Hello,

We sell compressed-air tools to small workshops, body shops and home users. We want a hand-held gravity-feed paint spray gun, with the cup on top, for topcoats and thinned primers. We expect to sell 50,000 a year.

Our customers run small compressors at 3 to 5 bar, and regulators get set as high as 6 bar, so the gun must be tight there. At 3.5 bar it should use no more than 200 L/min of free air. The hose side is the usual Euro quick coupling, 7.2 mm nominal bore, and the gun itself needs a G1/4 female inlet so that people can change the plug.

It should take at least 0.5 L of paint, weigh no more than 650 g with the cup empty, and be no taller than 380 mm with plug and lid fitted. It also has to hang empty on a hook of 8 mm rod.

The trigger must give air before paint and stop paint before air, with a position the user can hold for air alone. A full pull should need no more than 30 N at the finger, and a 100 N squeeze must not damage anything. Users want to set the amount of paint down to nothing, go from a round to a flat spray, and turn the flat spray upright or level.

It will see solvent and water-based paints and be stripped for cleaning with ordinary hand tools.

We make metal and plastic goods in house: casting, forging, sheet work, extrusion, machining, grinding, moulding, welding, heat treatment and finishing. Standard hardware and seals come from the usual suppliers.

Regards

# The design

**What the hand and the hose ask for**

The gun needs two valves worked in sequence by one trigger, two separately fed air streams at the front, and a paint path that never meets air before the tip. Three load cases govern. The first is 6 bar in every air passage. The second is a normal full pull of at most 30 N. The third is a 100 N squeeze against the stops. I place the finger 73 mm below the trigger's pivot, so that squeeze is a moment of 7,300 Nmm.

**Two valves, one above the other**

An air valve round the needle would be compact, but the needle would then pass through the pressure chamber and need an air seal at each end. I put the air valve on its own axis, 16 mm below the needle. The levers are 25 mm to the needle and 41 mm to the air stem.

The trigger's web touches the air stem at rest and leaves a gap to a sleeve on the needle. The first 2.2 degrees move the stem 1.6 mm. The remaining 8.8 degrees lift the needle 3.7 mm, which takes its point right out of the 1.5 mm throat. On release, paint shuts first.

The air-only position must be felt, so opening the air must take less effort than lifting the needle. With a 6 mm seat at 6 bar, the air holds the poppet with 0.6 × 28.3 = 17 N and the spring adds 9 N. That is 26 N × 41 mm = 1,070 Nmm. The needle starts at about 1,120 Nmm: 14.6 N on the open air valve × 41 mm, plus 24 N × 21.8 mm. An 8 mm seat would need 39 N × 41 mm = 1,600 Nmm, and the trigger would jump straight into paint.

At full pull the stem takes 20 N and the needle 28 N. That makes (20 × 41 + 28 × 27.6) / 73 = 22 N at the finger, before seal friction.

**Keeping paint and air apart at the front**

The nozzle could seat directly in the aluminium body, but that seat would wear with each cleaning and could not be replaced. I use a stack instead: the brass nozzle's rear cone presses a loose brass ring onto an acetal gasket round the paint chamber. One tightening closes both joints and the thread stays dry. The ring's 18 mm rim spreads the atomising air before it passes six 1.5 mm holes in the nozzle's collar.

The air cap centres on a second cone on the nozzle. That joint and the nozzle's thread divide atomising air from horn air. A separate ribbed ring clamps the cap, so loosening it lets the cap turn for an upright or level spray.

The outlets are a 3.2 mm hole round a 2.5 mm tip, two 1 mm horn jets and two 0.6 mm holes: 3.1 + 1.6 + 0.6 = 5.3 mm². Ideal choked flow at 3.5 bar would be about 280 L/min. With discharge and passage losses I estimate 175 L/min. The supply drillings are larger; the riser, at 4.2 mm, has 13.9 mm².

**A body full of slanted holes**

The cup port leans 28 degrees, the inlet 19 and the riser 15. A die casting would need slanted cores and would have thick lumps, prone to pores, just where bores must hold air. I choose a 6061 forging, aged to T6, with 3 degrees of draft from a middle parting plane. Every passage is then a straight drilling. Two open ends are closed with pressed aluminium plugs and sealant. Powder coat covers the outside, with threads and seats masked.

Air rises through the handle, passes the poppet, climbs the riser round a waist in the needle's guide bush, and runs forward along the bridge. The thinnest wall round the inlet thread is (16.6 − 13.16) / 2 = 1.7 mm, where 6 bar gives only 0.6 × 6.6 / 1.7 = 2.3 MPa. The slot above the bridge drilling is 9.5 mm high at its narrowest, for the 8 mm hook.

**Carrying a hard squeeze**

The worst case is the fluid knob screwed fully in. The trigger then meets a sleeve that cannot move, at a lever of 21.8 mm: 7,300 / 21.8 = 335 N. The path is sleeve, needle, fluid knob, guide bush, body.

- The sleeve is pushed away from its shoulder, so its press fit carries the load. At the least interference of 0.008 mm the pressure is about 160 MPa; on 39 mm² with friction 0.07 it holds 440 N. Roughness flattened in pressing could cost the quarter to spare, so that loss has to be worked out; the seat may have to be longer.
- The needle's 2.4 mm tail buckles at about 750 N (π²EI/L² over 64 mm).
- Air adds about 11 N on the guide bush. I estimate that its press fit holds 570 N at its loosest, without counting sealant. This needs a push-out test.
- The trigger is a channel of 1.5 mm sheet. At the sleeve, its two 11 mm deep sides see 5,120 Nmm / 60 mm³ = 85 MPa. The sleeve bears on the strip of web above the needle's eye, 2.7 mm high. Taken alone, clamped across the 15 mm channel, that strip would see 628 Nmm / 1.01 mm³ = 620 MPa, about the core's yield. The web beside the eye helps, but its share has to be calculated and load-tested; if it is too small, the sheet must be thicker.
- With the knob backed out, the air valve stops the trigger instead: 7,300 / 41 = 178 N, or 17 MPa on the poppet's 10.5 mm² rim and 39 MPa under the stem's 4.5 mm² end, against about 65 MPa for acetal.

The trigger is blanked and formed from 16MnCr5, then case-hardened, because stem and sleeve rub on it, and nickel-plated.

**Cup and balance**

Leaning the cup back 28 degrees moves its middle about 55 mm towards the hand (118 mm × sin 28°). Its floor slopes at 37 degrees, so with the gun level the rear side still falls 9 degrees towards the outlet.

Over about 400 cm² of wall, aluminium 1 mm thick would weigh 108 g and hide the paint. Polypropylene 1.5 mm thick weighs 54 g and shows the level. The cup is moulded round a brass connector, and the lid and vent plug are polypropylene too.

The cup has no fixed angle on the gun, so a scale on one side could face away from the user. I engrave six rings right round the cup instead, 0.35 mm deep, to be read with the cup held upright.

**Controls and the remaining pieces**

The fluid knob limits the needle's lift, and the needle spring loads its thread to hold the setting. A side knob closes the horn air with a cone, giving a round spray; O-ring friction holds it.

Brass fittings are turned from round or hexagon bar, and most of those on the outside are nickel-plated. The needle and air stem are ground stainless wire, the latter hardened. Cap and retaining ring are die-cast, then machined on seats and threads. The needle packing and stem seal are PTFE, because a rod slides in each and the packing meets thinner. The pivot pin is cold-headed and the springs are coiled. O-rings, E-clips and the paint strainer are bought.

**Order of assembly**

1. Press in the guide bush and both plugs, with sealant.
2. Fit the stem seal and its bush, nipped up on a 3 mm setting pin; then stem with poppet, spring and valve cap.
3. Fit packing, packing screw and the assembled fan valve.
4. Fit gasket, distribution ring and nozzle.
5. Hang the trigger on its pin and clip it.
6. Insert needle with sleeve from behind, then spring and fluid knob.
7. Fit air cap, washer, retaining ring and air plug.
8. Screw on the cup with its washer and strainer, then add lid and vent plug. Test for leaks and spray pattern.

**Check against the brief**

- Tight at 6 bar: wall stress is low, 2.3 MPa against a yield of about 275; joints to be leak-tested.
- Air use, 200 L/min at most: estimated 175, but not shown until the losses are calculated and the flow tested. If it is over, the cap's holes must shrink.
- Inlet and coupling: met, G1/4 and a 7.2 mm Euro plug.
- Paint, 0.5 L: met; 0.79 L to the brim, and 0.5 L stays below the rim with the gun level.
- Mass, 650 g: met by calculation, 550 g.
- Height, 380 mm: met, 345 mm from plug to lid edge.
- Hook: met, 9.5 mm slot for 8 mm rod.
- Air first, paint off first: met by geometry. The air-only feel is to be tested, since at 6 bar the two efforts differ by only 5%. Spring tolerance can use that up, so the needle spring must be stiffer.
- Pull, 30 N: 22 N calculated, leaving 8 N for friction and the stiffer needle spring; to be tested.
- 100 N squeeze: to be tested, first at the trigger's web and the press fits of bush and sleeve.
- Paint down to nothing, and cap turning: met. Spray shape and fan width: to be tested.
- Paints: to be soak-tested, above all the aluminium paint way in water-based paint. The rest of the path is brass, stainless steel, acetal, PTFE and polyolefin, with a nylon strainer.
- Cleaning: met; spanners and a screwdriver strip the gun. Its FKM O-rings lie in dry air and must not be soaked in thinner.
- 50,000 a year, made in house: open; machining times are still to be estimated. Coiling isn't among the buyer's processes, so I must ask whether to buy the springs.

I accept one weak spot: the finger moves 3.8 times as far as the needle over the whole pull, which is long, though 3.1 times once paint starts. The rest stays open. The roomy cup invites overfilling and needs a highest-fill mark, which isn't drawn yet. I estimate that the gun turns over on its hook with more than 0.24 L inside. It cannot stand by itself. A spill of solvent-based paint can catch fire, so the instructions must say to hang the gun only when empty and to set it in a bench stand when filled. That stand is a need I have missed: its cradle, and a base that doesn't tip under a gun with a brimful cup, have to be worked out before release. The model doesn't have it.

design.py (build123d, millimetres) builds the pieces and their assembly, and ends with product, the parts list, where each made piece names the folder of its shop programs. Its other words: bodies: what moves as one, the first standing still; joins: how the copies of a body hold; joints: a tree, each at 0 in the pose drawn; after: joints that move first; holds_by: the pair that keeps a setting, or hand, or load; stops: copies that meet at the end of a range; followers: pushed along until they touch; springs: their two ends; order: each copy with the way it comes from, and how far; show: about six seconds of the product at work; stands: false if it is held, hung or bolted down; comes_out: pulls right out; yearly: how many are made in a year; spec: the ratings, loads, sizes and flows of such a product; lead: screwed in along its way. Part 1 of 2:

FILE: design.py
"""Gravity-feed paint spray gun. Stations are x behind the trigger's pivot and z above the needle."""
import functools
from math import copysign, cos, pi, radians, sin, sqrt, tan

from build123d import *


AXIS_Z = 147.8  # needle above the floor
DRAFT = 3  # the body is forged: as a die casting it would need walls over 7 mm and cores on three slants
PLUG_PRESS, BUSH_PRESS, SLEEVE_PRESS = 0.04, 0.055, 0.024  # interference in reamed holes; bush and sleeve carry the trigger's stop; the sleeve is a force fit, H7/u6 to ISO 286
PLAY = 0.1  # of sliding fits
DRILL_CONE = 0.3  # height of a 118 degree point, in diameters

# Threads as (diameter, pitch)
RING_THREAD, NOZZLE_THREAD, PACKING_THREAD, KNOB_THREAD = (33, 1.5), (20, 1), (8, 0.75), (10, 1)
VALVE_THREAD, CUP_THREAD, HOUSING_THREAD, FAN_THREAD = (12, 1), (12, 1), (10, 1), (6, 0.75)
INLET_THREAD, INLET_CORE = (13.16, 1.337), 11.8  # G1/4 to ISO 228; the air plug goes in with thread sealant
RELIEF = 2  # length of a thread's relief

# Body, outside
FLANGE_X, HEAD_END, HEAD_HALF, HEAD_FLAT, HEAD_TOP, FLANGE_D = -47, -21.5, 13, 11.5, 16, 33
BLOCK_FRONT, BLOCK_END, BLOCK_TOP, HALF = 12.5, 55.5, 7.5, 8.5
BRIDGE_LOW, BRIDGE_HIGH, BRIDGE_END, BRIDGE_HALF, WEB_HALF, TOP_Z = 7, 18, 38.5, 6.5, 4.5, 35.5
SLOT_X, SLOT_R, SLOT_ROWS = 20.5, 4.5, [(0, 25, 24, 9.5), (2, 25, 24.4, 9.9), (7, 24, 27.5, 14.5)]  # rows: y, z, length, height
PIVOT_Z, PIVOT_HALF, PIN_D, PIN_HOLE = 25, 7.1, 4, 4.2
LEAN, CUP_FOOT, BOSS_D, BOSS_L = 28, -42, 17.5, 31
FAN_X, FAN_BOSS_D, FAN_FACE = -25, 16, 17
VALVE_Z, VALVE_PAD_D, KNOB_PAD_D, STEM_BOSS_X, STEM_BOSS_D = -16, 15.5, 14, 7.5, 8
RAKE, INLET_RAKE, INLET_AT, INLET_D = 18, 19, (79.5, -125), 16.6
HEEL, GRIP_TOP, WAIST_W, GRIP_W = 6, 58, 19.5, 28.5  # along the handle, and ahead of the air tube
FRONT_SPUR, REAR_SPUR = ((46, -64.5, -80), (18.5, -74, -76.6)), ((48, -25.5, -39.5), (77, -26.4, -29))
BLENDS = [(-WAIST_W, 71.6, 4, 7.5, 90), (-GRIP_W, 54.3, 6, 6.5, -65), (HALF, 88.6, 3, 5, 90)]  # handle's face, centre along it, radius, half width, arc
DIMPLE_Z, DIMPLE_PITCH, DIMPLE, LABEL_AT, LABEL, RECESS = -36, 13.5, (10, 8.5), (-10, 35), (16, 41), 0.7

# Body, inside
FACE_X, NOZZLE_TAP, PLENUM_X = -54.5, 7.5, -44.5  # the head's threaded end; the atomising air's room lies behind the nozzle's thread
GASKET_X, GASKET_ROOM, CHAMBER_D, CHAMBER_END = -43, 13, 7, -37
PAINT_D, PAINT_L, PAINT_BACK = 5.5, 28.5, 2  # the paint way is set back in the cup port, to pass behind the gasket
AIR_Z, BRIDGE_D, BRIDGE_L = 12.5, 7, 62
RISER_X, RISER_D, RISER_LEAN, RISER_FOOT, RISER_L = 27.8, 4.2, 15, 24, 35  # where it crosses the needle; it leans so that the drill's chuck passes the spur
BRIDGE_PLUG, RISER_PLUG, PLUG_CUP = (8, 4), (5, 2.5), (5.5, 2)  # diameter and length; pressed onto a shoulder with anaerobic sealant
CORE_PORT, CORE_PORT_D, CORE_PORT_L, CORE_PORT_RISE = (5.3, 6.9), 3, 19, 12  # atomising air: y and z on the plenum's floor, size, slope
HORN_PORT, HORN_PORT_D, HORN_PORT_L = (-8, 9.8), 3, 28
FAN_SEAT, FAN_SEAT_D, FAN_CROSS = 5.5, 4, 7
PACKING_X, PACKING_L = -30.5, 4
FLOOR_X, SLEEVE_HOLE, GUIDE_MOUTH = 14.5, 8.5, 12.2
GUIDE_FRONT, GUIDE_REAR = (11, 23), (12, 39.5)  # the guide bush's seats: diameter and rear end; each land passes freely as far as its own
STEM_HOLE, GLAND_D, BUSH_D, BUSH_BORE = 4.5, 6.5, 10, (26, 33.5)  # the air valve's bore, from the front
CUP_TAP, INLET_TAP, VALVE_TAP, FAN_TAP, PACKING_TAP = 8.5, 14.5, 20.5, 8, 7
TUBE_D, TUBE_L = 11.5, 108  # one drilling from the inlet into the air valve's chamber
POCKET_AHEAD, POCKET_D, POCKET_L = 17, 13, 56  # the grip's hollow
SEAL_GAP, LEAD_IN = 1.2, 0.3  # room for a 1.5 mm O-ring, and the chamfer that it passes

# Nozzle, distribution ring and cap
ORIFICE, TIP_D, TIP_L, THROAT_L, NOZZLE_BORE = 1.5, 2.5, 10.5, 2.5, 5  # the tip stands 0.5 ahead of the cap, so that the air draws paint
NOZZLE_AF, NOZZLE_HEX, NOZZLE_HOLES = 13, (-7, -2.2), (6, 1.5, 7.4)  # holes: count, size, radius
GASKET_T, BAFFLE_D, BAFFLE_T, BAFFLE_HUB, BAFFLE_SEAT = 0.8, 18, 1, 1.9, 7.5
GATE_FLAT = 0.6  # on the gasket's rim, so that the gate's stub stays clear of the recess
CAP_GAP, CAP_FLANGE_D, CAP_FLANGE_T, CAP_HOLE, CAP_WASHER_D, CAP_WASHER_T = 1, 31, 2, 3.2, 31.2, 0.8  # the gap takes horn air all round
CAP_D, CAP_RIM, CAP_FACE, HORN_L, HORN_W, HORN_KNEE, HORN_SLOPE = 27, 5, 9, 20, 5, 15, 24
FEED_D, FEED_R, FEED_L, FACE_HOLES = 2, 11.3, 17, (2, 0.6, 3.6)
JET_D, JET_R, JET_AT, JET_L, JET_ANGLE = 1, 9.2, 17, 2.3, 33  # so steep that the drill's 16 mm nut passes the other horn
RING_D, RING_RIB_D, RING_L, RING_LIP, RING_RIBS, RING_BAND = 38.4, 40, 13.5, 2.2, 8, (2.5, 10.5)

# Paint valve
NEEDLE_D, SLEEVE_D, SLEEVE_EDGE, PACKING_AF, PACKING_HEAD = 3, 7.5, 0.5, 9, 4
KNOB_X, KNOB_L, KNOB_D, KNOB_H, KNOB_SCREW_L, KNOB_NECK = 45, 31, 16, 6, 14, 9.3
KNURL_PITCH, KNURL_DEPTH = 1, 0.25
NEEDLE_POINT, NEEDLE_TAPER, NEEDLE_TAIL, NEEDLE_END = 0.6, 10, 2.4, 63  # with the knob off, the tail stands out to be gripped
SLEEVE_END, SLEEVE_BORE, SLEEVE_GRIP, SLEEVE_ROOM = 22, 2.5, 5, 4.2
PACKING_SCREW_L, KNOB_BORE, GUIDE_WAIST, GUIDE_TAP = 13, 6.5, (9.6, 9), 16

# Air valve
STEM_D, VALVE_AF, VALVE_HEX, VALVE_DOME_D, VALVE_OUT = 3, 14, 4.5, 10.5, 11.5
STEM_END, STEM_EDGE, STEM_KNURL, VALVE_IN, VALVE_NECK, VALVE_BORE, VALVE_FLOOR = 42.5, 0.3, 4.5, 6.5, 10, 7, 8.5
SEAT_X, SEAT_D, THROAT_D, POPPET_D, POPPET_L = 38.5, 6, 5.5, 8, 6  # so small a seat opens with less force than lifts the needle
STEM_SEAL_L, WIPER_L = 3, 6.5
BUSH_WAIST, BUSH_NECK, BUSH_GROOVE = (4.6, 19, 26), (7, 26, 30.3), (8.4, 31, 32.5)  # stem bush: diameter, from, to
BUSH_SCREW, BUSH_RIM, OUTLET_X, OUTLET_D = (36.5, 40.5), 8.8, 28.4, 3.5
BUSH_SLOT = (2, 1.5)  # width and depth, for a 1.6 x 10 screwdriver to ISO 2380

# Fan valve, drawn fully open
HOUSING_AF, HOUSING_HEX, FAN_KNOB_D, FAN_KNOB_H, FAN_OUT = 14, 4, 13, 6, 14.5
HOUSING_OUT, HOUSING_IN, HOUSING_NECK, HOUSING_BORE, HOUSING_STEP, FAN_LIFT = 6.3, 6.5, 8.4, 7, 0.5, 1.5
CLIP_D, CLIP_T = 3.2, 0.6  # groove and thickness of a DIN 6799 clip

# Trigger
SHEET, TRIGGER_HALF, EAR_R, TRIGGER_BEND, TRIGGER_LEAN = 1.5, 9, 5.5, 3, 8
WEB_TOP, EYE_AT, EYE_L, EYE_W = 20, 26, 6.6, 3.8  # the web's end and the needle's eye, below the pivot
STRAIGHT = 44  # length of the plain channel below the pivot
AIR_LEAD, PULL, SLACK = 2.2, 11, 6.4  # degrees: until the needle lifts, until the poppet meets the valve cap, forward to the bridge
BLADE = [(-11.5, -22, 3, 7.8, 3.5), (-10.6, -27, -2, 6.8, 4.2), (-8.2, -39, -8, 6.5, 5), (-6.4, -51, -4, 6.5, 5.2),
         (-6.9, -60, 17, 6.5, 5.2), (-10.2, -65.7, 42, 6.3, 4.3), (-15, -69.3, 58, 6.1, 3.8), (-21, -72.5, 62, 6, 3.6)]  # x, z, slope, half width, corner
BLADE_EDGE = [(-1, -27), (-0.5, -40), (-0.7, -51), (-3, -60.5), (-8, -67.5), (-14.5, -71.2)]
PIN_HEAD, PIN_PLAY = (7.5, 1.5), 0.5

# Cup, measured along its axis
WASHER_T, WASHER_D = 1.5, 16.5
UNION_D, UNION_AF, UNION_HEX = 15.5, 17, (8.5, 14)
UNION_IN, UNION_BORE, SPIGOT_D, SPIGOT_L = 7, 7.5, 16, 10
FILTER_D, FILTER_BORE, FILTER_SEAT, FILTER_L = 10, 10.15, 8, 24  # only the filter's bead grips in the bore
CUP_WALL, CUP_H, RIM_R, RIM_H = 1.5, 146.5, 52, 15
CUP_LINE, CUP_BENDS = [(12, 0), (14, 16.5), (46.8, 41), (49, 128.5)], (20, 42)
TICKS, TICK, TICK_LOW, TICK_PITCH, TICK_DEPTH = 6, 1, 72, 9, 0.35
LID_R, LID_RIB_R, LID_H, LID_WALL, LID_DOME, DOME_R, LID_RIBS = 55.2, 57, 21, 2, 4, 46, 18
LID_PITCH, RIDGE_H, RIDGE_CREST, RIDGE_FLANK, RIDGE_DROP = 4, 1, 1.25, 0.7, 10.5  # the lid's thread
LID_GAP, LIP_L, LIP_SLOPE = 1, 4.5, 0.3  # the lid screws on into the gap until its lip wedges in the rim
VENT_D, VENT_H, VENT_RIBS = 22, 11.5, 12
VENT_SPIGOT, VENT_BEAD, VENT_HOLE, VENT_SLITS, VENT_SLIT, VENT_BAND = 12, 12.3, 1.2, 6, 1.8, 1.5

# Air plug: Euro profile, 7.2 mm nominal bore
PLUG_AF, PLUG_HEX, PLUG_IN, PLUG_L, PLUG_BORE = 15, 3, 11, 22.5, 7.2


def web_x(z, pulled, off=0):
    """Where the inside of the trigger's web, or a plane off behind it, crosses height z."""
    lean = radians(TRIGGER_LEAN - pulled)
    return (SHEET + off - EAR_R - (PIVOT_Z - z) * sin(lean)) / cos(lean)


BAFFLE_L = BAFFLE_T + 2 * BAFFLE_HUB
BAFFLE_X = GASKET_X - GASKET_T - BAFFLE_L
CAP_X = FACE_X - CAP_GAP
SLEEVE_FACE = (SLEEVE_D - PLAY) / 2 - SLEEVE_EDGE
SLEEVE_X = round(web_x(SLEEVE_FACE, AIR_LEAD), 2)
LIFT = round(web_x(-sqrt(SLEEVE_FACE**2 - EYE_W**2 / 4), PULL) - SLEEVE_X, 2)
STEM_X = round(web_x(VALVE_Z, 0, STEM_D / 2) - STEM_D / 2, 2)
STEM_LIFT = round(web_x(VALVE_Z, PULL, STEM_D / 2) - STEM_D / 2 - STEM_X, 2)
NEEDLE_X = FACE_X - TIP_L + THROAT_L - (ORIFICE - NEEDLE_POINT) / 2 / tan(radians(NEEDLE_TAPER))
KNOB_FLOOR = NEEDLE_END + LIFT - KNOB_X
POPPET_SHOULDER = BLOCK_END - VALVE_IN - STEM_LIFT - SEAT_X
# 24 N on the needle with the fluid knob wide open, as drawn, and 13 N when the knob leaves its thread; 9 N on the poppet
NEEDLE_SPRING = dict(wire=0.9, outer=6.2, active_coils=36, free_length=67, fitted_length=NEEDLE_END + LIFT - SLEEVE_END)
VALVE_SPRING = dict(wire=0.7, outer=6.6, active_coils=12, free_length=33.5, fitted_length=BLOCK_END + VALVE_FLOOR - SEAT_X - POPPET_SHOULDER)

BOSS = Location((CUP_FOOT, 0, 0), (0, LEAN, 0)) * Pos(0, 0, BOSS_L)  # z out of the cup port
GRIP = Location((INLET_AT[0], 0, INLET_AT[1]), (0, -RAKE, 0))  # z up the handle
INLET = GRIP * Rot(0, RAKE - INLET_RAKE, 0) * Rot(180, 0, 0)  # z out of the air port
FAN = Location((FAN_X, -FAN_FACE, AIR_Z), (90, 0, 0))  # z out of the fan port
FROM_BASE = (Align.CENTER, Align.CENTER, Align.MIN)


def rearward(x, z=0, y=0):
    return Location((x, y, z), (0, 90, 0))


def forward(x, z=0, y=0):
    return Location((x, y, z), (0, -90, 0))


def on_grip(across, along):
    point = (GRIP * Pos(across, 0, along)).position
    return point.X, point.Z


def core_d(thread):
    return thread[0] - thread[1]


def relief_d(thread):
    return round(thread[0] - 1.4 * thread[1], 1)


def turned(outside, inside=()):
    """A body of revolution about z, from (diameter, z) with z rising."""
    inside = inside or [(0, outside[0][1]), (0, outside[-1][1])]
    with BuildPart() as part:
        with BuildSketch(Plane.XZ):
            Polygon(*dict.fromkeys((d / 2, z) for d, z in [*outside, *reversed(inside)]), align=None)
        revolve(axis=Axis.Z)
    return part.part


def bore(place, *steps):
    """The room of a stepped hole that goes in against place's z, from (diameter, depth)."""
    return turned([(d, -depth) for d, depth in reversed(steps)]).moved(place)


def drilled(d, depth, start=-1):
    return [(d, start), (d, depth), (0, depth + DRILL_CONE * d)]


def tapped(thread, depth, run_out, start=-1):
    return [(thread[0], start), (thread[0], depth), (core_d(thread), depth), (core_d(thread), depth + run_out)]


def seal_room(neck):
    """The counterbore round an O-ring that sits on a neck behind a thread."""
    d = neck + 2 * SEAL_GAP
    return [(d + 2 * LEAD_IN, 0), (d, LEAD_IN), (d, RELIEF)]


def hexagon(af, low, high):
    with BuildPart() as part:
        with BuildSketch(Plane.XY.offset(low)):
            RegularPolygon(af / 2, 6, major_radius=False)
        extrude(amount=high - low)
    return part.part


def hex_outline(af, low, high, bears=False):
    """Turned outline of a hexagon with chamfered ends; one that bears on its low end is left square there."""
    corners = af / cos(radians(30))
    edge = round((corners - af) / 2 * tan(radians(30)), 2)
    foot = [(corners, low)] if bears else [(af, low), (corners, low + edge)]
    return [*foot, (corners, high - edge), (af, high)]


def screw_outline(thread, tip, shoulder, neck=None):
    """Turned outline of a thread that runs from its tip up to a shoulder."""
    d, pitch = thread
    neck = neck or relief_d(thread)
    return [(d - 1.4 * pitch, tip), (d, tip + 0.7 * pitch), (d, shoulder - RELIEF), (neck, shoulder - RELIEF), (neck, shoulder)]


def pad(outline, half, edge, corners=None):
    """A drafted slab on both sides of the parting, from an outline in x and z; corners: {index: radius}."""
    with BuildPart() as part:
        with BuildSketch(Plane.XZ) as side:
            Polygon(*outline, align=None)
            for k, radius in (corners or {}).items():
                fillet(side.vertices().sort_by_distance((*outline[k], 0))[0], radius)
        extrude(amount=half, dir=(0, -1, 0), taper=DRAFT)
        fillet(part.faces().sort_by(Axis.Y)[0].edges(), edge)
        mirror(about=Plane.XZ)
    return part.part


def spur(root, tip):
    """A finger rest: a wedge from the side, a tongue from above. Each end is (x, top, underside)."""
    with BuildPart() as part:
        for share in (0, 0.2, 0.4, 0.58, 0.74, 0.86, 0.95, 1):
            x, top, under = (a + share * (b - a) for a, b in zip(root, tip))
            half = (HALF - 0.15) * sqrt(1 - 0.88 * share**4)
            drop = half * tan(radians(DRAFT))
            with BuildSketch(Plane.YZ.offset(x)) as section:
                Polygon((0, top), (-half, top - drop), (-half, under + drop), (0, under), (half, under + drop), (half, top - drop), align=None)
                fillet(section.vertices().filter_by(lambda corner: abs(corner.X) > 1), 1.8 - 0.9 * share)
        loft()
    return part.part


def blend(face, along, radius, half, arc):
    """The round between the handle and a spur's root, which fades out toward the sides."""
    with BuildPart() as part:
        with BuildSketch():
            with Locations((-copysign(radius + 3, face), 0)):
                Ellipse(3, half)
        revolve(axis=Axis((0, 0, 0), (0, arc, 0)), revolution_arc=abs(arc))
    return part.part.moved(GRIP * Pos(face + copysign(radius - 0.1, face), 0, along))


HEAD_OUT = [*screw_outline(RING_THREAD, FACE_X, FLANGE_X), (FLANGE_D, FLANGE_X), (FLANGE_D, FLANGE_X + 1.5)]

@functools.cache
def body_form():
    """The body before it is drilled."""
    with BuildPart() as head:
        with BuildSketch(Plane.YZ.offset(FLANGE_X)) as section:
            with Locations((0, HEAD_HALF)):
                SlotCenterToCenter(2 * HEAD_HALF, 2 * HEAD_HALF, rotation=90)
            Circle(HEAD_TOP, mode=Mode.INTERSECT)
            fillet(section.vertices().filter_by_position(Axis.Y, 5, 12), 5)
        extrude(amount=HEAD_END - FLANGE_X + 2)
        add(pad([(-60, -22.5), (HEAD_END - 14, -22.5), (HEAD_END, -8.5), (HEAD_END, 25), (-60, 25)], HEAD_FLAT, 2.5), mode=Mode.INTERSECT)
        add(turned([(BOSS_D - 8, 6 - BOSS_L), (BOSS_D, 10 - BOSS_L), (BOSS_D, -0.5), (BOSS_D - 1, 0)]).moved(BOSS))
        fillet(head.edges(Select.NEW), 1.2)

    with BuildPart() as block:
        neck = on_grip(-WAIST_W, 112)
        add(pad([(BLOCK_FRONT, 15), (BLOCK_FRONT, -20.5), neck, on_grip(-WAIST_W, GRIP_TOP - 6), on_grip(0, GRIP_TOP - 6),
                 on_grip(0, 90), (BLOCK_END - 0.5, -32), (BLOCK_END - 0.5, 15)], HALF, 3.5, {2: 4}))
        with BuildSketch(Plane.YZ):
            with Locations((0, BLOCK_TOP - 100)):
                SlotOverall(200, 2 * HALF + 2, rotation=90)
        extrude(amount=100, mode=Mode.INTERSECT)

    with BuildPart() as body:
        add(block.part)
        # Handle: the air tube at the back, the wider grip ahead of it
        with BuildSketch(Plane(GRIP).offset(HEEL)):
            Circle(HALF)
            with Locations((-HALF / 2, 0)):
                Rectangle(HALF, 2 * HALF)
        extrude(amount=92)
        with BuildSketch(Plane(GRIP).offset(HEEL)) as grip:
            lean = HALF * tan(radians(DRAFT))
            Polygon((-GRIP_W, 0), (lean - GRIP_W, -HALF), (-HALF / 2, -HALF), (-HALF / 2, HALF), (lean - GRIP_W, HALF), align=None)
            fillet(grip.vertices().group_by(Axis.X)[1], 6)
        top, across = GRIP_TOP + 2, Plane(GRIP.position, (0, 1, 0), Plane(GRIP).x_dir)
        prism = extrude(amount=top - HEEL, mode=Mode.PRIVATE)
        with BuildSketch(across):  # draft on the grip's top
            Polygon((0, top), (-2 * HALF, top - 2 * lean), (-2 * HALF, 0), (2 * HALF, 0), (2 * HALF, top - 2 * lean), align=None)
        add(prism & extrude(amount=GRIP_W + 1, both=True, mode=Mode.PRIVATE))
        with BuildSketch(across):  # draft on the heel
            Polygon((0, HEEL), (-2 * HALF, HEEL + 2 * lean), (-2 * HALF, 0), (2 * HALF, 0), (2 * HALF, HEEL + 2 * lean), align=None)
        extrude(amount=GRIP_W + 1, both=True, mode=Mode.SUBTRACT)
        add(turned([(INLET_D, -HEEL - 1), (INLET_D, 0)]).moved(INLET))
        add(spur(*FRONT_SPUR))
        add(spur(*REAR_SPUR))
        for sizes in BLENDS:
            add(blend(*sizes))
        for z, d in ((0, KNOB_PAD_D), (VALVE_Z, VALVE_PAD_D)):
            add(turned([(d, -6), (d, 0)]).moved(rearward(BLOCK_END, z)))
        add(turned([(4, 0), (STEM_BOSS_D - 1, 0.1), (STEM_BOSS_D, 0.6), (STEM_BOSS_D, 9)]).moved(rearward(STEM_BOSS_X, VALVE_Z)))

        # Bridge, with the flared hanging slot, a thin web ahead of the pivot, and the trigger's boss
        add(pad([(FAN_X - 4, BRIDGE_LOW), (BLOCK_FRONT, BRIDGE_LOW), (BLOCK_FRONT, -2), (BRIDGE_END, -2), (BRIDGE_END, 24), (32, TOP_Z), (1, TOP_Z),
                 (-6, 26), (-8, BRIDGE_HIGH), (FAN_X - 4, BRIDGE_HIGH)], BRIDGE_HALF, 2.5, {4: 4, 5: 3.5, 6: 3.5, 7: 4, 8: 2.5}))
        add(pad([(-24, 12), (0, 12), (0, 31), (-24, 21)], WEB_HALF, 1.5))
        for y, z, length, height in [(-y, *sizes) for y, *sizes in SLOT_ROWS[:0:-1]] + SLOT_ROWS:
            with BuildSketch(Plane.XZ.offset(y)):
                with Locations((SLOT_X, z)):
                    RectangleRounded(length, height, SLOT_R)
        loft(ruled=True, mode=Mode.SUBTRACT)
        add(turned([(9, -PIVOT_HALF), (10, 0), (9, PIVOT_HALF)]).moved(Location((0, 0, PIVOT_Z), (90, 0, 0))))

        # Head, with the retaining ring's thread, flange and fan boss
        add(head.part)
        add(turned([*HEAD_OUT, (2 * HEAD_FLAT - 1, FLANGE_X + 3.5)]).moved(rearward(0)))
        add(turned([(FAN_BOSS_D - 6, -FAN_FACE - 10), (FAN_BOSS_D - 1, -FAN_FACE - 6), (FAN_BOSS_D + 1.2, -FAN_FACE),
                    (FAN_BOSS_D - 0.6, 0)]).moved(FAN))

        # Three dimples and a label recess on each side
        for side in (-1, 1):
            with BuildSketch(Plane.XZ.offset(side * HALF)) as recesses:
                slant = DIMPLE[1] / 2 * tan(radians(RAKE))
                for k in range(3):
                    z = DIMPLE_Z - k * DIMPLE_PITCH
                    x = INLET_AT[0] - (z - INLET_AT[1]) * tan(radians(RAKE)) - 6
                    Polygon(*[(x + a * DIMPLE[0] / 2 - b * slant, z + b * DIMPLE[1] / 2) for a, b in ((-1, -1), (1, -1), (1, 1), (-1, 1))], align=None)
                with Locations(on_grip(*LABEL_AT)):
                    Rectangle(*LABEL, rotation=RAKE)
                fillet(recesses.vertices(), 1)
            extrude(amount=-side * RECESS, taper=20, mode=Mode.SUBTRACT)
    return body.part


CORE_PORT_AT = forward(PLENUM_X, CORE_PORT[1], CORE_PORT[0]) * Rot(0, -CORE_PORT_RISE, 0)
HORN_PORT_AT = forward(FACE_X, HORN_PORT[1], HORN_PORT[0])
PAINT_AT = BOSS * Pos(PAINT_BACK, 0, 0)
RISER_AT = Location((RISER_X, 0, 0), (0, RISER_LEAN + 180, 0)) * Pos(0, 0, RISER_FOOT)
BRIDGE_AT = rearward(BRIDGE_END, AIR_Z)
POCKET_AT = INLET * Pos(-POCKET_AHEAD, 0, -HEEL)
PIVOT_AT = Location((0, -PIVOT_HALF, PIVOT_Z), (90, 0, 0))
BUSH_LEAD = [(BUSH_D, BUSH_BORE[1] - 0.8), (BUSH_D + 2 * LEAD_IN, BUSH_BORE[1])]  # for the stem bush's O-ring


def plugged(plug, d, depth):
    return [(plug[0], -1), plug, *drilled(d, depth, plug[1])]


def make_body():
    (front, step), (rear, mouth) = GUIDE_FRONT, GUIDE_REAR
    with BuildPart() as body:
        add(body_form())
        holes = [
            # Paint: cup port, nozzle's thread, gasket's recess, chamber and packing
            bore(BOSS, *tapped(CUP_THREAD, CUP_TAP, 2)),
            bore(PAINT_AT, *drilled(PAINT_D, PAINT_L)),
            bore(forward(FACE_X), *tapped(NOZZLE_THREAD, NOZZLE_TAP, PLENUM_X - FACE_X - NOZZLE_TAP), (GASKET_ROOM, PLENUM_X - FACE_X),
                 (GASKET_ROOM, GASKET_X - FACE_X), *drilled(CHAMBER_D, CHAMBER_END - FACE_X, GASKET_X - FACE_X)),
            bore(rearward(HEAD_END), *tapped(PACKING_THREAD, PACKING_TAP, HEAD_END - PACKING_X - PACKING_TAP),
                 (NEEDLE_D + 0.2, HEAD_END - PACKING_X), (NEEDLE_D + 0.2, HEAD_END - CHAMBER_END)),
            # Guide bush and air valve
            rearward(0) * turned([(SLEEVE_HOLE, BLOCK_FRONT - 1), (SLEEVE_HOLE, FLOOR_X), (front, FLOOR_X), (front, step), (rear, step + DRILL_CONE),
                                  (rear, mouth), (GUIDE_MOUTH, mouth + 0.1), (GUIDE_MOUTH, BLOCK_END)]),
            rearward(0, VALVE_Z) * turned([(STEM_HOLE, 0), (STEM_HOLE, FLOOR_X), (GLAND_D, FLOOR_X), (GLAND_D, BUSH_BORE[0] - DRILL_CONE * (BUSH_D - GLAND_D)),
                                           (BUSH_D, BUSH_BORE[0]), *BUSH_LEAD]),
            bore(rearward(BLOCK_END, VALVE_Z), *seal_room(VALVE_NECK), *tapped(VALVE_THREAD, VALVE_TAP, BLOCK_END - BUSH_BORE[1] - VALVE_TAP, RELIEF)),
            # Air: inlet, riser, bridge, fan valve and the two ports in the head
            bore(INLET, (INLET_THREAD[0], 0), (INLET_THREAD[0], INLET_TAP), (INLET_CORE, INLET_TAP), *drilled(INLET_CORE, INLET_TAP + 3)[1:]),
            bore(INLET, *drilled(TUBE_D, TUBE_L)),
            bore(RISER_AT, *plugged(RISER_PLUG, RISER_D, RISER_L)),
            bore(BRIDGE_AT, *plugged(BRIDGE_PLUG, BRIDGE_D, BRIDGE_L)),
            bore(FAN, *seal_room(HOUSING_NECK),
                 *tapped(HOUSING_THREAD, FAN_TAP, FAN_FACE - FAN_SEAT - FAN_TAP, RELIEF), *drilled(FAN_SEAT_D, FAN_FACE + FAN_CROSS, FAN_FACE - FAN_SEAT)),
            bore(CORE_PORT_AT, *drilled(CORE_PORT_D, CORE_PORT_L, FACE_X - PLENUM_X)),
            bore(HORN_PORT_AT, *drilled(HORN_PORT_D, HORN_PORT_L)),
            # The grip's hollow and the trigger's pivot
            bore(POCKET_AT, *drilled(POCKET_D, POCKET_L)),
            bore(PIVOT_AT, (PIN_HOLE, 0), (PIN_HOLE, 2 * PIVOT_HALF)),
        ]
        for hole in holes:
            add(hole, mode=Mode.SUBTRACT)
    return body.part


def plug_outline(plug):
    d, length = plug
    return [(d - 0.4, -length), (d + PLUG_PRESS, 0.8 - length), (d + PLUG_PRESS, 0)]


def make_bridge_plug():
    d, depth = PLUG_CUP
    return turned(plug_outline(BRIDGE_PLUG), [(0, -BRIDGE_PLUG[1]), (0, -depth), (d, -depth), (d, 0)])


def make_riser_plug():
    return turned(plug_outline(RISER_PLUG))


# Nozzle: z = 0 is the body's face; both its seats are 90 degree cones
COLLAR_D = NOZZLE_THREAD[0]
CAP_MOUTH, NOZZLE_BACK = COLLAR_D - 0.4, BAFFLE_X - FACE_X - 0.5
NOZZLE_END = NOZZLE_BACK + (BAFFLE_SEAT - NOZZLE_BORE + 0.6) / 2
NOZZLE_FRONT = [(TIP_D, -TIP_L), (TIP_D, 2 - TIP_L), (7, NOZZLE_HEX[0]), (NOZZLE_AF, NOZZLE_HEX[0]), (NOZZLE_AF + 1.8, NOZZLE_HEX[0] + 0.5),
                (NOZZLE_AF + 1.8, NOZZLE_HEX[1]), (CAP_MOUTH + 2 * (CAP_GAP + NOZZLE_HEX[1]), NOZZLE_HEX[1]), (COLLAR_D, 0.2 - CAP_GAP)]
NOZZLE_OUT = [*NOZZLE_FRONT, (COLLAR_D, NOZZLE_BACK - 0.7), (COLLAR_D - 1.4, NOZZLE_BACK), (BAFFLE_SEAT + 1, NOZZLE_BACK), (NOZZLE_BORE + 0.4, NOZZLE_END)]
NOZZLE_CONE = THROAT_L - TIP_L + (NOZZLE_BORE - ORIFICE) / 2 / tan(radians(30))
NOZZLE_IN = [(ORIFICE, -TIP_L), (ORIFICE, THROAT_L - TIP_L), (NOZZLE_BORE, NOZZLE_CONE), (NOZZLE_BORE, NOZZLE_END)]


def make_nozzle():
    """Its back cone presses the distribution ring on the gasket, and its front cone seats the cap. Its thread stays dry, and parts the two airs."""
    count, d, radius = NOZZLE_HOLES
    with BuildPart() as nozzle:
        add(turned(NOZZLE_OUT, NOZZLE_IN))
        with BuildSketch(Plane.XY.offset(NOZZLE_HEX[1])):
            Circle(COLLAR_D)
            RegularPolygon(NOZZLE_AF / 2, 6, major_radius=False, mode=Mode.SUBTRACT)
        extrude(amount=-TIP_L, mode=Mode.SUBTRACT)
        with PolarLocations(radius, count, 30):
            Cylinder(d / 2, 2 * TIP_L, mode=Mode.SUBTRACT)
    return nozzle.part


HUB_D, BAFFLE_CONE = GASKET_ROOM - PLAY, (BAFFLE_SEAT - NOZZLE_BORE) / 2
BAFFLE_OUT = [(HUB_D, 0), (HUB_D, BAFFLE_HUB), (BAFFLE_D, BAFFLE_HUB), (BAFFLE_D, BAFFLE_HUB + BAFFLE_T), (HUB_D, BAFFLE_HUB + BAFFLE_T), (HUB_D, BAFFLE_L)]


def make_distribution_ring():
    """The nozzle's seat; its rim spreads the atomising air all round. It is the same from both ends."""
    return turned(BAFFLE_OUT, [(BAFFLE_SEAT, 0), (NOZZLE_BORE, BAFFLE_CONE), (NOZZLE_BORE, BAFFLE_L - BAFFLE_CONE), (BAFFLE_SEAT, BAFFLE_L)])


def make_head_gasket():
    """Shut in by its recess; the nozzle has 2 mm of thread to spare for squeezing it."""
    with BuildPart() as gasket:
        add(washer(HUB_D, BAFFLE_SEAT, GASKET_T))
        split(bisect_by=Plane.YZ.offset(HUB_D / 2 - GATE_FLAT), keep=Keep.BOTTOM)
    return gasket.part


# Air cap: z = 0 is the back of its flange, the horns point to +z
CAP_SEAT = [(CAP_MOUTH, 0), (CAP_MOUTH - 2.8, 1.4)]
CAP_ROOM = [(CAP_MOUTH - 3.2, 6.3), (9, CAP_FACE - 1.7), (CAP_HOLE, CAP_FACE - 1.2)]


def cap_form():
    with BuildPart() as horns:
        jet_face = [(2 * (JET_R + (z - JET_AT) * tan(radians(HORN_SLOPE))), z) for z in (HORN_KNEE, HORN_L)]
        add(turned([(CAP_D, CAP_FLANGE_T), (CAP_D - 0.8, HORN_L - 0.5), (CAP_D - 1.8, HORN_L)], [(12, CAP_FLANGE_T), *jet_face]))
        with BuildSketch(Plane.XZ):
            with BuildLine():
                flank = Polyline((0, HORN_L), (HORN_W / 2, HORN_L), (HORN_W / 2 + 0.5, 12.5))
                TangentArc(flank @ 1, (10, CAP_RIM - 0.1), tangent=flank % 1)
                Polyline((10, CAP_RIM - 0.1), (10, 0), (0, 0), (0, HORN_L))
            make_face()
            mirror(about=Plane.YZ)
        extrude(amount=CAP_D, both=True, mode=Mode.INTERSECT)
    with BuildPart() as cap:
        add(turned([(CAP_FLANGE_D, 0), (CAP_FLANGE_D - 0.1, CAP_FLANGE_T), (CAP_D, CAP_FLANGE_T), (CAP_D - 0.15, CAP_RIM), (17, CAP_FACE - 0.6), (12, CAP_FACE)]))
        add(horns.part)
    return cap.part


JETS = [Rot(0, 0, turn) * Location((0, JET_R, JET_AT), (90 - JET_ANGLE, 0, 0)) for turn in (0, 180)]


def make_air_cap():
    count, d, radius = FACE_HOLES
    with BuildPart() as cap:
        add(cap_form())
        add(turned([*CAP_SEAT, *CAP_ROOM, (CAP_HOLE, CAP_FACE)]), mode=Mode.SUBTRACT)
        with PolarLocations(radius, count, 90):
            Cylinder(d / 2, CAP_FACE, align=FROM_BASE, mode=Mode.SUBTRACT)
        for side, jet in zip((1, -1), JETS):
            add(bore(Location((0, side * FEED_R, 0), (180, 0, 0)), *drilled(FEED_D, FEED_L)), mode=Mode.SUBTRACT)
            add(bore(jet, *drilled(JET_D, JET_L)), mode=Mode.SUBTRACT)
    return cap.part


# Retaining ring: z = 0 is its back
RING_SKIRT, RING_SCREW_L, RING_ROOM = 1.2, 7.5, FLANGE_D + 0.8  # its skirt passes over the body's flange, so that the lip clamps the cap
RING_IN = [(RING_ROOM, 0), (RING_ROOM, RING_SKIRT), (RING_THREAD[0], RING_SKIRT), (RING_THREAD[0], RING_SCREW_L), (RING_THREAD[0] + 0.4, RING_SCREW_L),
           (RING_THREAD[0] + 0.4, RING_L - RING_LIP), (CAP_D + 0.4, RING_L - RING_LIP), (CAP_D + 0.4, RING_L)]


def ring_form():
    low, high = RING_BAND
    with BuildPart() as ring:
        add(turned([(RING_D - 1.6, 0), (RING_D - 0.1, 0.8), (RING_D, low), (RING_D - 0.4, RING_L - 1.5), (RING_D - 3.4, RING_L)]))
        with BuildSketch(Plane.XZ):
            Polygon((RING_D / 2 - 1, low), (RING_RIB_D / 2, low), (RING_RIB_D / 2 - 0.15, high - 0.6), (RING_D / 2 - 1, high + 0.4), align=None)
        rib = revolve(axis=Axis.Z, mode=Mode.PRIVATE)
        with BuildSketch(Plane.XY.offset(low)):
            with PolarLocations(RING_D / 2, RING_RIBS):
                Rectangle(4, 7.8)
        lands = extrude(amount=RING_L, taper=DRAFT, mode=Mode.PRIVATE)
        add(rib & lands)
    return ring.part


def make_retaining_ring():
    with BuildPart() as ring:
        add(ring_form())
        add(turned(RING_IN), mode=Mode.SUBTRACT)
    return ring.part


def washer(outer, inner, thickness):
    with BuildPart() as part:
        Cylinder(outer / 2, thickness, align=FROM_BASE)
        Hole(inner / 2)
    return part.part


def make_cap_washer():
    return washer(CAP_WASHER_D, CAP_D + 0.2, CAP_WASHER_T)


def make_cup_washer():
    """The connector has 1.5 mm of thread to spare for squeezing it."""
    return washer(WASHER_D, CUP_THREAD[0] + 0.1, WASHER_T)


NEEDLE_L, NEEDLE_STEP, NEEDLE_SEAT = NEEDLE_END - NEEDLE_X, SLEEVE_X - NEEDLE_X, SLEEVE_BORE + SLEEVE_PRESS
NEEDLE_OUT = [(NEEDLE_POINT, 0), (NEEDLE_D, (NEEDLE_D - NEEDLE_POINT) / 2 / tan(radians(NEEDLE_TAPER))), (NEEDLE_D, NEEDLE_STEP), (NEEDLE_SEAT, NEEDLE_STEP),
              (NEEDLE_SEAT, NEEDLE_STEP + SLEEVE_GRIP), (NEEDLE_TAIL, NEEDLE_STEP + SLEEVE_GRIP + 0.5), (NEEDLE_TAIL, NEEDLE_L - 0.2), (NEEDLE_TAIL - 0.4, NEEDLE_L)]


def make_needle():
    """The sleeve slips over its tail, and is pressed on a short seat up to the shoulder that times the paint."""
    return turned(NEEDLE_OUT)


SLEEVE_L = SLEEVE_END - SLEEVE_X
SLEEVE_OUT = [(2 * SLEEVE_FACE, 0), (SLEEVE_D - PLAY, SLEEVE_EDGE), (SLEEVE_D - PLAY, SLEEVE_L - SLEEVE_EDGE), (2 * SLEEVE_FACE, SLEEVE_L)]
SLEEVE_IN = [(SLEEVE_BORE, 0), (SLEEVE_BORE, SLEEVE_GRIP), (SLEEVE_ROOM, SLEEVE_GRIP + DRILL_CONE * (SLEEVE_ROOM - SLEEVE_BORE)), (SLEEVE_ROOM, SLEEVE_L)]


def make_needle_sleeve():
    return turned(SLEEVE_OUT, SLEEVE_IN)


PACKING_D = core_d(PACKING_THREAD) - PLAY


def make_packing():
    """Its screw, with 2 mm of thread to spare, squeezes it onto the needle."""
    return washer(PACKING_D, NEEDLE_D, PACKING_L)

def hex_piece(af, outside, inside):
    """A piece turned from hexagon bar."""
    with BuildPart() as piece:
        add(turned(outside, inside))
        add(hexagon(af + 0.002, outside[0][1], outside[-1][1]), mode=Mode.INTERSECT)
    return piece.part


PACKING_SCREW_OUT = [*screw_outline(PACKING_THREAD, 0, PACKING_SCREW_L - PACKING_HEAD), *hex_outline(PACKING_AF, PACKING_SCREW_L - PACKING_HEAD, PACKING_SCREW_L)]


def make_packing_screw():
    return hex_piece(PACKING_AF, PACKING_SCREW_OUT, [(NEEDLE_D + 0.2, 0), (NEEDLE_D + 0.2, PACKING_SCREW_L)])


# Guide bush, pressed in with anaerobic sealant: air from the riser passes round its waist; the spring's room inside it is dry, and vents past the sleeve
GUIDE_L, GUIDE_LAND = BLOCK_END - FLOOR_X, GUIDE_REAR[1] - FLOOR_X + 0.5
WAIST = (GUIDE_FRONT[1] - FLOOR_X, GUIDE_FRONT[1] - FLOOR_X + GUIDE_WAIST[1])


def land(d, low, high):
    """A press fit with its 15 degree lead-in."""
    return [(d - 0.5, low), (d + BUSH_PRESS, low + 1), (d + BUSH_PRESS, high)]


GUIDE_OUT = [*land(GUIDE_FRONT[0], 0, WAIST[0]), (GUIDE_WAIST[0], WAIST[0]), (GUIDE_WAIST[0], WAIST[1]), *land(GUIDE_REAR[0], WAIST[1], GUIDE_LAND),
             (GUIDE_MOUTH - PLAY, GUIDE_LAND + 0.2), (GUIDE_MOUTH - PLAY, GUIDE_L)]
GUIDE_IN = [(SLEEVE_D, 0), (SLEEVE_D, GUIDE_L - GUIDE_TAP - 2 - DRILL_CONE * (core_d(KNOB_THREAD) - SLEEVE_D)),
            *[(d, GUIDE_L - depth) for d, depth in reversed(tapped(KNOB_THREAD, GUIDE_TAP, 2, 0))]]


def make_guide_bush():
    return turned(GUIDE_OUT, GUIDE_IN)


def knob_outline(d, low, high):
    return [(d - 1.2, low), (d, low + 0.6), (d, high - 0.6), (d - 1.2, high)]


KNOB_OUT = [*screw_outline(KNOB_THREAD, 0, KNOB_SCREW_L + RELIEF), (KNOB_NECK, KNOB_SCREW_L + RELIEF), (KNOB_NECK, KNOB_L - KNOB_H),
            *knob_outline(KNOB_D, KNOB_L - KNOB_H, KNOB_L)]


def knurled(knob, d, low):
    with BuildPart() as part:
        add(knob)
        with BuildSketch(Plane.XY.offset(low)):
            with PolarLocations(d / 2, round(pi * d / KNURL_PITCH)):
                Rectangle(1.4 * KNURL_DEPTH, 1.4 * KNURL_DEPTH, rotation=45)
        extrude(amount=d, mode=Mode.SUBTRACT)
    return part.part


def make_fluid_knob():
    return knurled(turned(KNOB_OUT, [(KNOB_BORE, 0), (KNOB_BORE, KNOB_FLOOR), (0, KNOB_FLOOR), (0, KNOB_L)]), KNOB_D, KNOB_L - KNOB_H)


def coil(spring):
    return washer(spring["outer"], spring["outer"] - 2 * spring["wire"], spring["fitted_length"])


def make_needle_spring():
    return coil(NEEDLE_SPRING)


def make_valve_spring():
    return coil(VALVE_SPRING)


STEM_L = STEM_END - STEM_X


def make_air_stem():
    with BuildPart() as stem:  # the knurl that holds the poppet is not drawn
        Cylinder(STEM_D / 2, STEM_L, align=FROM_BASE)
        chamfer(stem.edges().sort_by(Axis.Z)[-1], STEM_EDGE)
        fillet(stem.edges().sort_by(Axis.Z)[0], STEM_D / 2 - 0.01)
    return stem.part


def make_poppet():
    """z = 0 is the mouth of its seat."""
    spigot, floor = VALVE_SPRING["outer"] - 2 * VALVE_SPRING["wire"] - 0.2, STEM_END - SEAT_X
    return turned([(SEAT_D - 1.4, -0.7), (POPPET_D, (POPPET_D - SEAT_D) / 2), (POPPET_D - 0.1, POPPET_SHOULDER), (spigot, POPPET_SHOULDER), (spigot - 0.3, POPPET_L)],
                  [(STEM_D - 0.08, -0.7), (STEM_D - 0.08, floor), (0, floor), (0, POPPET_L)])


# Stem seal and stem bush: z is the station x
GLAND_X = FLOOR_X + STEM_SEAL_L
STEM_SEAL_OUT = [(STEM_HOLE - PLAY, FLOOR_X - WIPER_L), (STEM_HOLE - PLAY, FLOOR_X), (GLAND_D, FLOOR_X), (GLAND_D, GLAND_X)]


def make_stem_seal():
    """A gland packing, squeezed endwise by the stem bush; its free nose wipes the stem, and pushes it out for renewal."""
    return turned(STEM_SEAL_OUT, [(STEM_D, FLOOR_X - WIPER_L), (STEM_D, GLAND_X)])


BUSH_STEPS = [(GLAND_D - PLAY, GLAND_X, BUSH_WAIST[1]), BUSH_WAIST, BUSH_NECK, (BUSH_D - PLAY, BUSH_NECK[2], BUSH_GROOVE[1]), BUSH_GROOVE,
              (BUSH_D - PLAY, BUSH_GROOVE[2], BUSH_SCREW[0])]
BUSH_HEAD = [(relief_d(VALVE_THREAD), BUSH_SCREW[0]), (VALVE_THREAD[0], BUSH_SCREW[0] + 0.7), (VALVE_THREAD[0], BUSH_SCREW[1] - 0.5), (core_d(VALVE_THREAD), BUSH_SCREW[1])]
STEM_BUSH_IN = [(STEM_D + PLAY, GLAND_X), (STEM_D + PLAY, OUTLET_X - DRILL_CONE * (THROAT_D - STEM_D - PLAY)), (THROAT_D, OUTLET_X),
                (THROAT_D, SEAT_X - (SEAT_D - THROAT_D) / 2), (SEAT_D, SEAT_X), (BUSH_RIM, SEAT_X), (BUSH_RIM, BUSH_SCREW[1])]


def make_stem_bush():
    """The poppet's seat and the stem's gland in one: a screwdriver in its slot nips the stem seal, or takes the whole valve out."""
    with BuildPart() as bush:
        add(turned([*((d, x) for d, *ends in BUSH_STEPS for x in ends), *BUSH_HEAD], STEM_BUSH_IN))
        with Locations((0, 0, OUTLET_X)):
            Cylinder(OUTLET_D / 2, BUSH_D, rotation=(0, 90, 0), mode=Mode.SUBTRACT)
        with Locations((0, 0, BUSH_SCREW[1])):
            Box(BUSH_SLOT[0], 2 * BUSH_D, 2 * BUSH_SLOT[1], mode=Mode.SUBTRACT)
    return bush.part


# Valve cap, fan housing, connector and air plug: z = 0 is the body's face
VALVE_CAP_OUT = [*screw_outline(VALVE_THREAD, -VALVE_IN, 0, VALVE_NECK), *hex_outline(VALVE_AF, 0, VALVE_HEX, bears=True),
                 (VALVE_DOME_D, VALVE_HEX), (VALVE_DOME_D, VALVE_OUT - 0.4), (VALVE_DOME_D - 0.8, VALVE_OUT)]


def make_valve_cap():
    return hex_piece(VALVE_AF, VALVE_CAP_OUT, [(VALVE_BORE, -VALVE_IN), (VALVE_BORE, VALVE_FLOOR), (0, VALVE_FLOOR), (0, VALVE_OUT)])


HOUSING_OUTLINE = [*screw_outline(HOUSING_THREAD, -HOUSING_IN, 0, HOUSING_NECK), *hex_outline(HOUSING_AF, 0, HOUSING_HEX),
                   (10, HOUSING_HEX), (10, HOUSING_OUT - 0.3), (9.4, HOUSING_OUT)]
HOUSING_INSIDE = [(FAN_THREAD[0], -HOUSING_IN), (FAN_THREAD[0], HOUSING_STEP), (HOUSING_BORE, HOUSING_STEP), (HOUSING_BORE, HOUSING_OUT - 0.5), (HOUSING_BORE + 0.4, HOUSING_OUT)]


def make_fan_housing():
    return hex_piece(HOUSING_AF, HOUSING_OUTLINE, HOUSING_INSIDE)


FAN_CONE = FAN_SEAT + FAN_LIFT - FAN_FACE
FAN_CLIP = (-HOUSING_IN - CLIP_T - 0.1, -HOUSING_IN)
FAN_SHOULDER = HOUSING_STEP + FAN_LIFT + 0.7  # still clear when the cone seats
FAN_SEAL_D, FAN_SEAL = HOUSING_BORE - 1.6, (3.7, 5.2)
FAN_KNOB_OUT = [(FAN_SEAT_D - 2, FAN_CONE - 1), (FAN_SEAT_D + 1, FAN_CONE + 0.5), (FAN_SEAT_D + 1, FAN_CLIP[0]), (CLIP_D, FAN_CLIP[0]), (CLIP_D, FAN_CLIP[1]),
                *screw_outline(FAN_THREAD, FAN_CLIP[1], FAN_SHOULDER), (HOUSING_BORE - PLAY, FAN_SHOULDER),
                (HOUSING_BORE - PLAY, FAN_SEAL[0]), (FAN_SEAL_D, FAN_SEAL[0]), (FAN_SEAL_D, FAN_SEAL[1]), (HOUSING_BORE - PLAY, FAN_SEAL[1]),
                (HOUSING_BORE - PLAY, FAN_OUT - FAN_KNOB_H), *knob_outline(FAN_KNOB_D, FAN_OUT - FAN_KNOB_H, FAN_OUT)]


def make_fan_knob():
    return knurled(turned(FAN_KNOB_OUT), FAN_KNOB_D, FAN_OUT - FAN_KNOB_H)


UNION_TOP = UNION_HEX[1] + SPIGOT_L
UNION_OUT = [*screw_outline(CUP_THREAD, -UNION_IN, WASHER_T), (UNION_D, WASHER_T), (UNION_D, UNION_HEX[0]), *hex_outline(UNION_AF, *UNION_HEX),
             (SPIGOT_D - 1.6, UNION_HEX[1]), (SPIGOT_D - 1.6, UNION_HEX[1] + RELIEF), (SPIGOT_D, UNION_HEX[1] + RELIEF), (SPIGOT_D, UNION_TOP)]
UNION_INSIDE = [(UNION_BORE, -UNION_IN), (UNION_BORE, UNION_TOP - FILTER_SEAT), (FILTER_BORE, UNION_TOP - FILTER_SEAT), (FILTER_BORE, UNION_TOP)]


def make_connector():
    return hex_piece(UNION_AF, UNION_OUT, UNION_INSIDE)


PLUG_OUT = [*screw_outline(INLET_THREAD, -PLUG_IN, 0), *hex_outline(PLUG_AF, 0, PLUG_HEX, bears=True), (12, PLUG_HEX), (12, 11), (9.5, 12.2), (9.5, 14.3),
            (12, 15.5), (12, 16.5), (10, 17.3), (10, PLUG_L - 0.5), (9.2, PLUG_L)]


def make_air_plug():
    return hex_piece(PLUG_AF, PLUG_OUT, [(PLUG_BORE, -PLUG_IN), (PLUG_BORE, PLUG_L)])


# Trigger: its origin is the pivot
UPPER = Rot(0, TRIGGER_LEAN, 0)


def trigger_form(inset=0, depth=13):
    """The solid that the trigger's outside, or its inside at inset = SHEET, is bent round."""
    def section(place, half, corner):
        with BuildSketch(Plane(place)) as channel:
            Polygon((inset, inset - half), (depth, inset - half), (depth, half - inset), (inset, half - inset), align=None)
            fillet(channel.vertices().group_by(Axis.X)[0], corner - inset)
        return channel.sketch.face()

    knee = section(UPPER * Pos(-EAR_R, 0, -STRAIGHT), TRIGGER_HALF, TRIGGER_BEND)
    rows = [section(Location((x, 0, z - PIVOT_Z), (0, slope, 0)), half, corner) for x, z, slope, half, corner in BLADE]
    with BuildPart() as form:
        extrude(knee, STRAIGHT + EAR_R + 3, dir=Plane(UPPER).z_dir)
        loft([knee, *rows])
    return form.part


def make_trigger():
    def upper(x, z):
        point = (UPPER * Pos(x, 0, z)).position
        return point.X, point.Z

    edge = [(x, z - PIVOT_Z) for x, z in BLADE_EDGE]
    with BuildPart() as trigger:
        add(trigger_form())
        add(trigger_form(SHEET, 14), mode=Mode.SUBTRACT)
        with BuildSketch(Plane.XZ):
            with BuildLine():
                ThreePointArc(upper(-EAR_R, 0), upper(0, EAR_R), upper(EAR_R, 0))
                back = Line(upper(EAR_R, 0), upper(EAR_R, 3 - STRAIGHT))
                Spline(back @ 1, *edge)
                Polyline(edge[-1], (edge[-1][0] - 4, edge[-1][1] + 6), upper(-EAR_R - 3, -STRAIGHT), upper(-EAR_R - 3, 0), upper(-EAR_R, 0))
            make_face()
            Circle(PIN_HOLE / 2, mode=Mode.SUBTRACT)
        extrude(amount=2 * TRIGGER_HALF, both=True, mode=Mode.INTERSECT)
        # The web ends under the bridge, and has an eye for the needle
        with BuildSketch(Plane(UPPER * Rot(0, 90, 0))):
            RectangleRounded(2 * WEB_TOP, 2 * (TRIGGER_HALF - SHEET), 1)
            with Locations((EYE_AT, 0)):
                SlotOverall(EYE_L, EYE_W)
        extrude(amount=-2 * EAR_R, mode=Mode.SUBTRACT)
    return trigger.part


PIN_GROOVE = (2 * TRIGGER_HALF + PIN_PLAY, 2 * TRIGGER_HALF + PIN_PLAY + CLIP_T + 0.1)
PIN_L = PIN_GROOVE[1] + 1.4
PIN_OUT = [(PIN_HEAD[0] - 1, -PIN_HEAD[1]), (PIN_HEAD[0], 0.5 - PIN_HEAD[1]), (PIN_HEAD[0], 0), (PIN_D, 0), (PIN_D, PIN_GROOVE[0]), (CLIP_D, PIN_GROOVE[0]),
           (CLIP_D, PIN_GROOVE[1]), (PIN_D, PIN_GROOVE[1]), (PIN_D, PIN_L - 0.3), (PIN_D - 0.6, PIN_L)]


def make_pivot_pin():
    return turned(PIN_OUT)


def ridge(crest, way, z, turns):
    """A moulded thread that starts at height z; way: +1 if it points outward."""
    root, foot = crest - 1.4 * RIDGE_H * way, RIDGE_CREST / 2 + 1.4 * RIDGE_H * RIDGE_FLANK
    with BuildPart() as half_turn:
        with BuildLine():
            path = Helix(LID_PITCH, LID_PITCH / 2, crest, center=(0, 0, z))
        with BuildSketch(Plane.XZ):
            Polygon((root, z - foot), (crest, z - RIDGE_CREST / 2), (crest, z + RIDGE_CREST / 2), (root, z + foot), align=None)
        sweep(path=path, is_frenet=True)
    return [half_turn.part.moved(Location((0, 0, k * LID_PITCH / 2), (0, 0, 45 + 180 * k))) for k in range(2 * turns)]


@functools.cache
def cup_form(wall=0):
    """The cup's outside, or the room in it: z = 0 is the foot of the neck."""
    line = [(r - wall * a, z + wall * b) for (r, z), (a, b) in zip(CUP_LINE, ((1, 0), (1.04, 0.55), (0.99, 0.52), (1, 0.5)))]
    with BuildPart() as form:
        with BuildSketch(Plane.XZ) as side:
            Polygon((0, line[0][1]), *line, (RIM_R - 1.1 * wall, CUP_H - RIM_H + wall / 2), (RIM_R - wall, CUP_H), (0, CUP_H), align=None)
            for corner, radius in zip(line[1:], (CUP_BENDS[0] + wall, CUP_BENDS[1] - wall)):
                fillet(side.vertices().sort_by_distance((*corner, 0))[0], radius)
            if wall:
                Rectangle(2 * RIM_R, 2 * SPIGOT_L, mode=Mode.SUBTRACT)
        revolve(axis=Axis.Z)
    return form.part


def make_cup():
    with BuildPart() as cup:
        add(cup_form())
        add(ridge(RIM_R + RIDGE_H, 1, CUP_H - RIDGE_DROP, 2))
        # The scale, engraved right round, as the cup may face any way
        for k in range(TICKS):
            z = TICK_LOW + k * TICK_PITCH
            add(turned([(2 * RIM_R, z - TICK / 2), (2 * RIM_R, z + TICK / 2)]) - cup_form(TICK_DEPTH), mode=Mode.SUBTRACT)
        add(cup_form(CUP_WALL), mode=Mode.SUBTRACT)
        add(turned([(d, z - UNION_HEX[1]) for d, z in UNION_OUT[-4:]]), mode=Mode.SUBTRACT)
    return cup.part


LID_TOP = LID_WALL + LID_DOME
LID_IN = RIM_R + RIDGE_H + 0.2
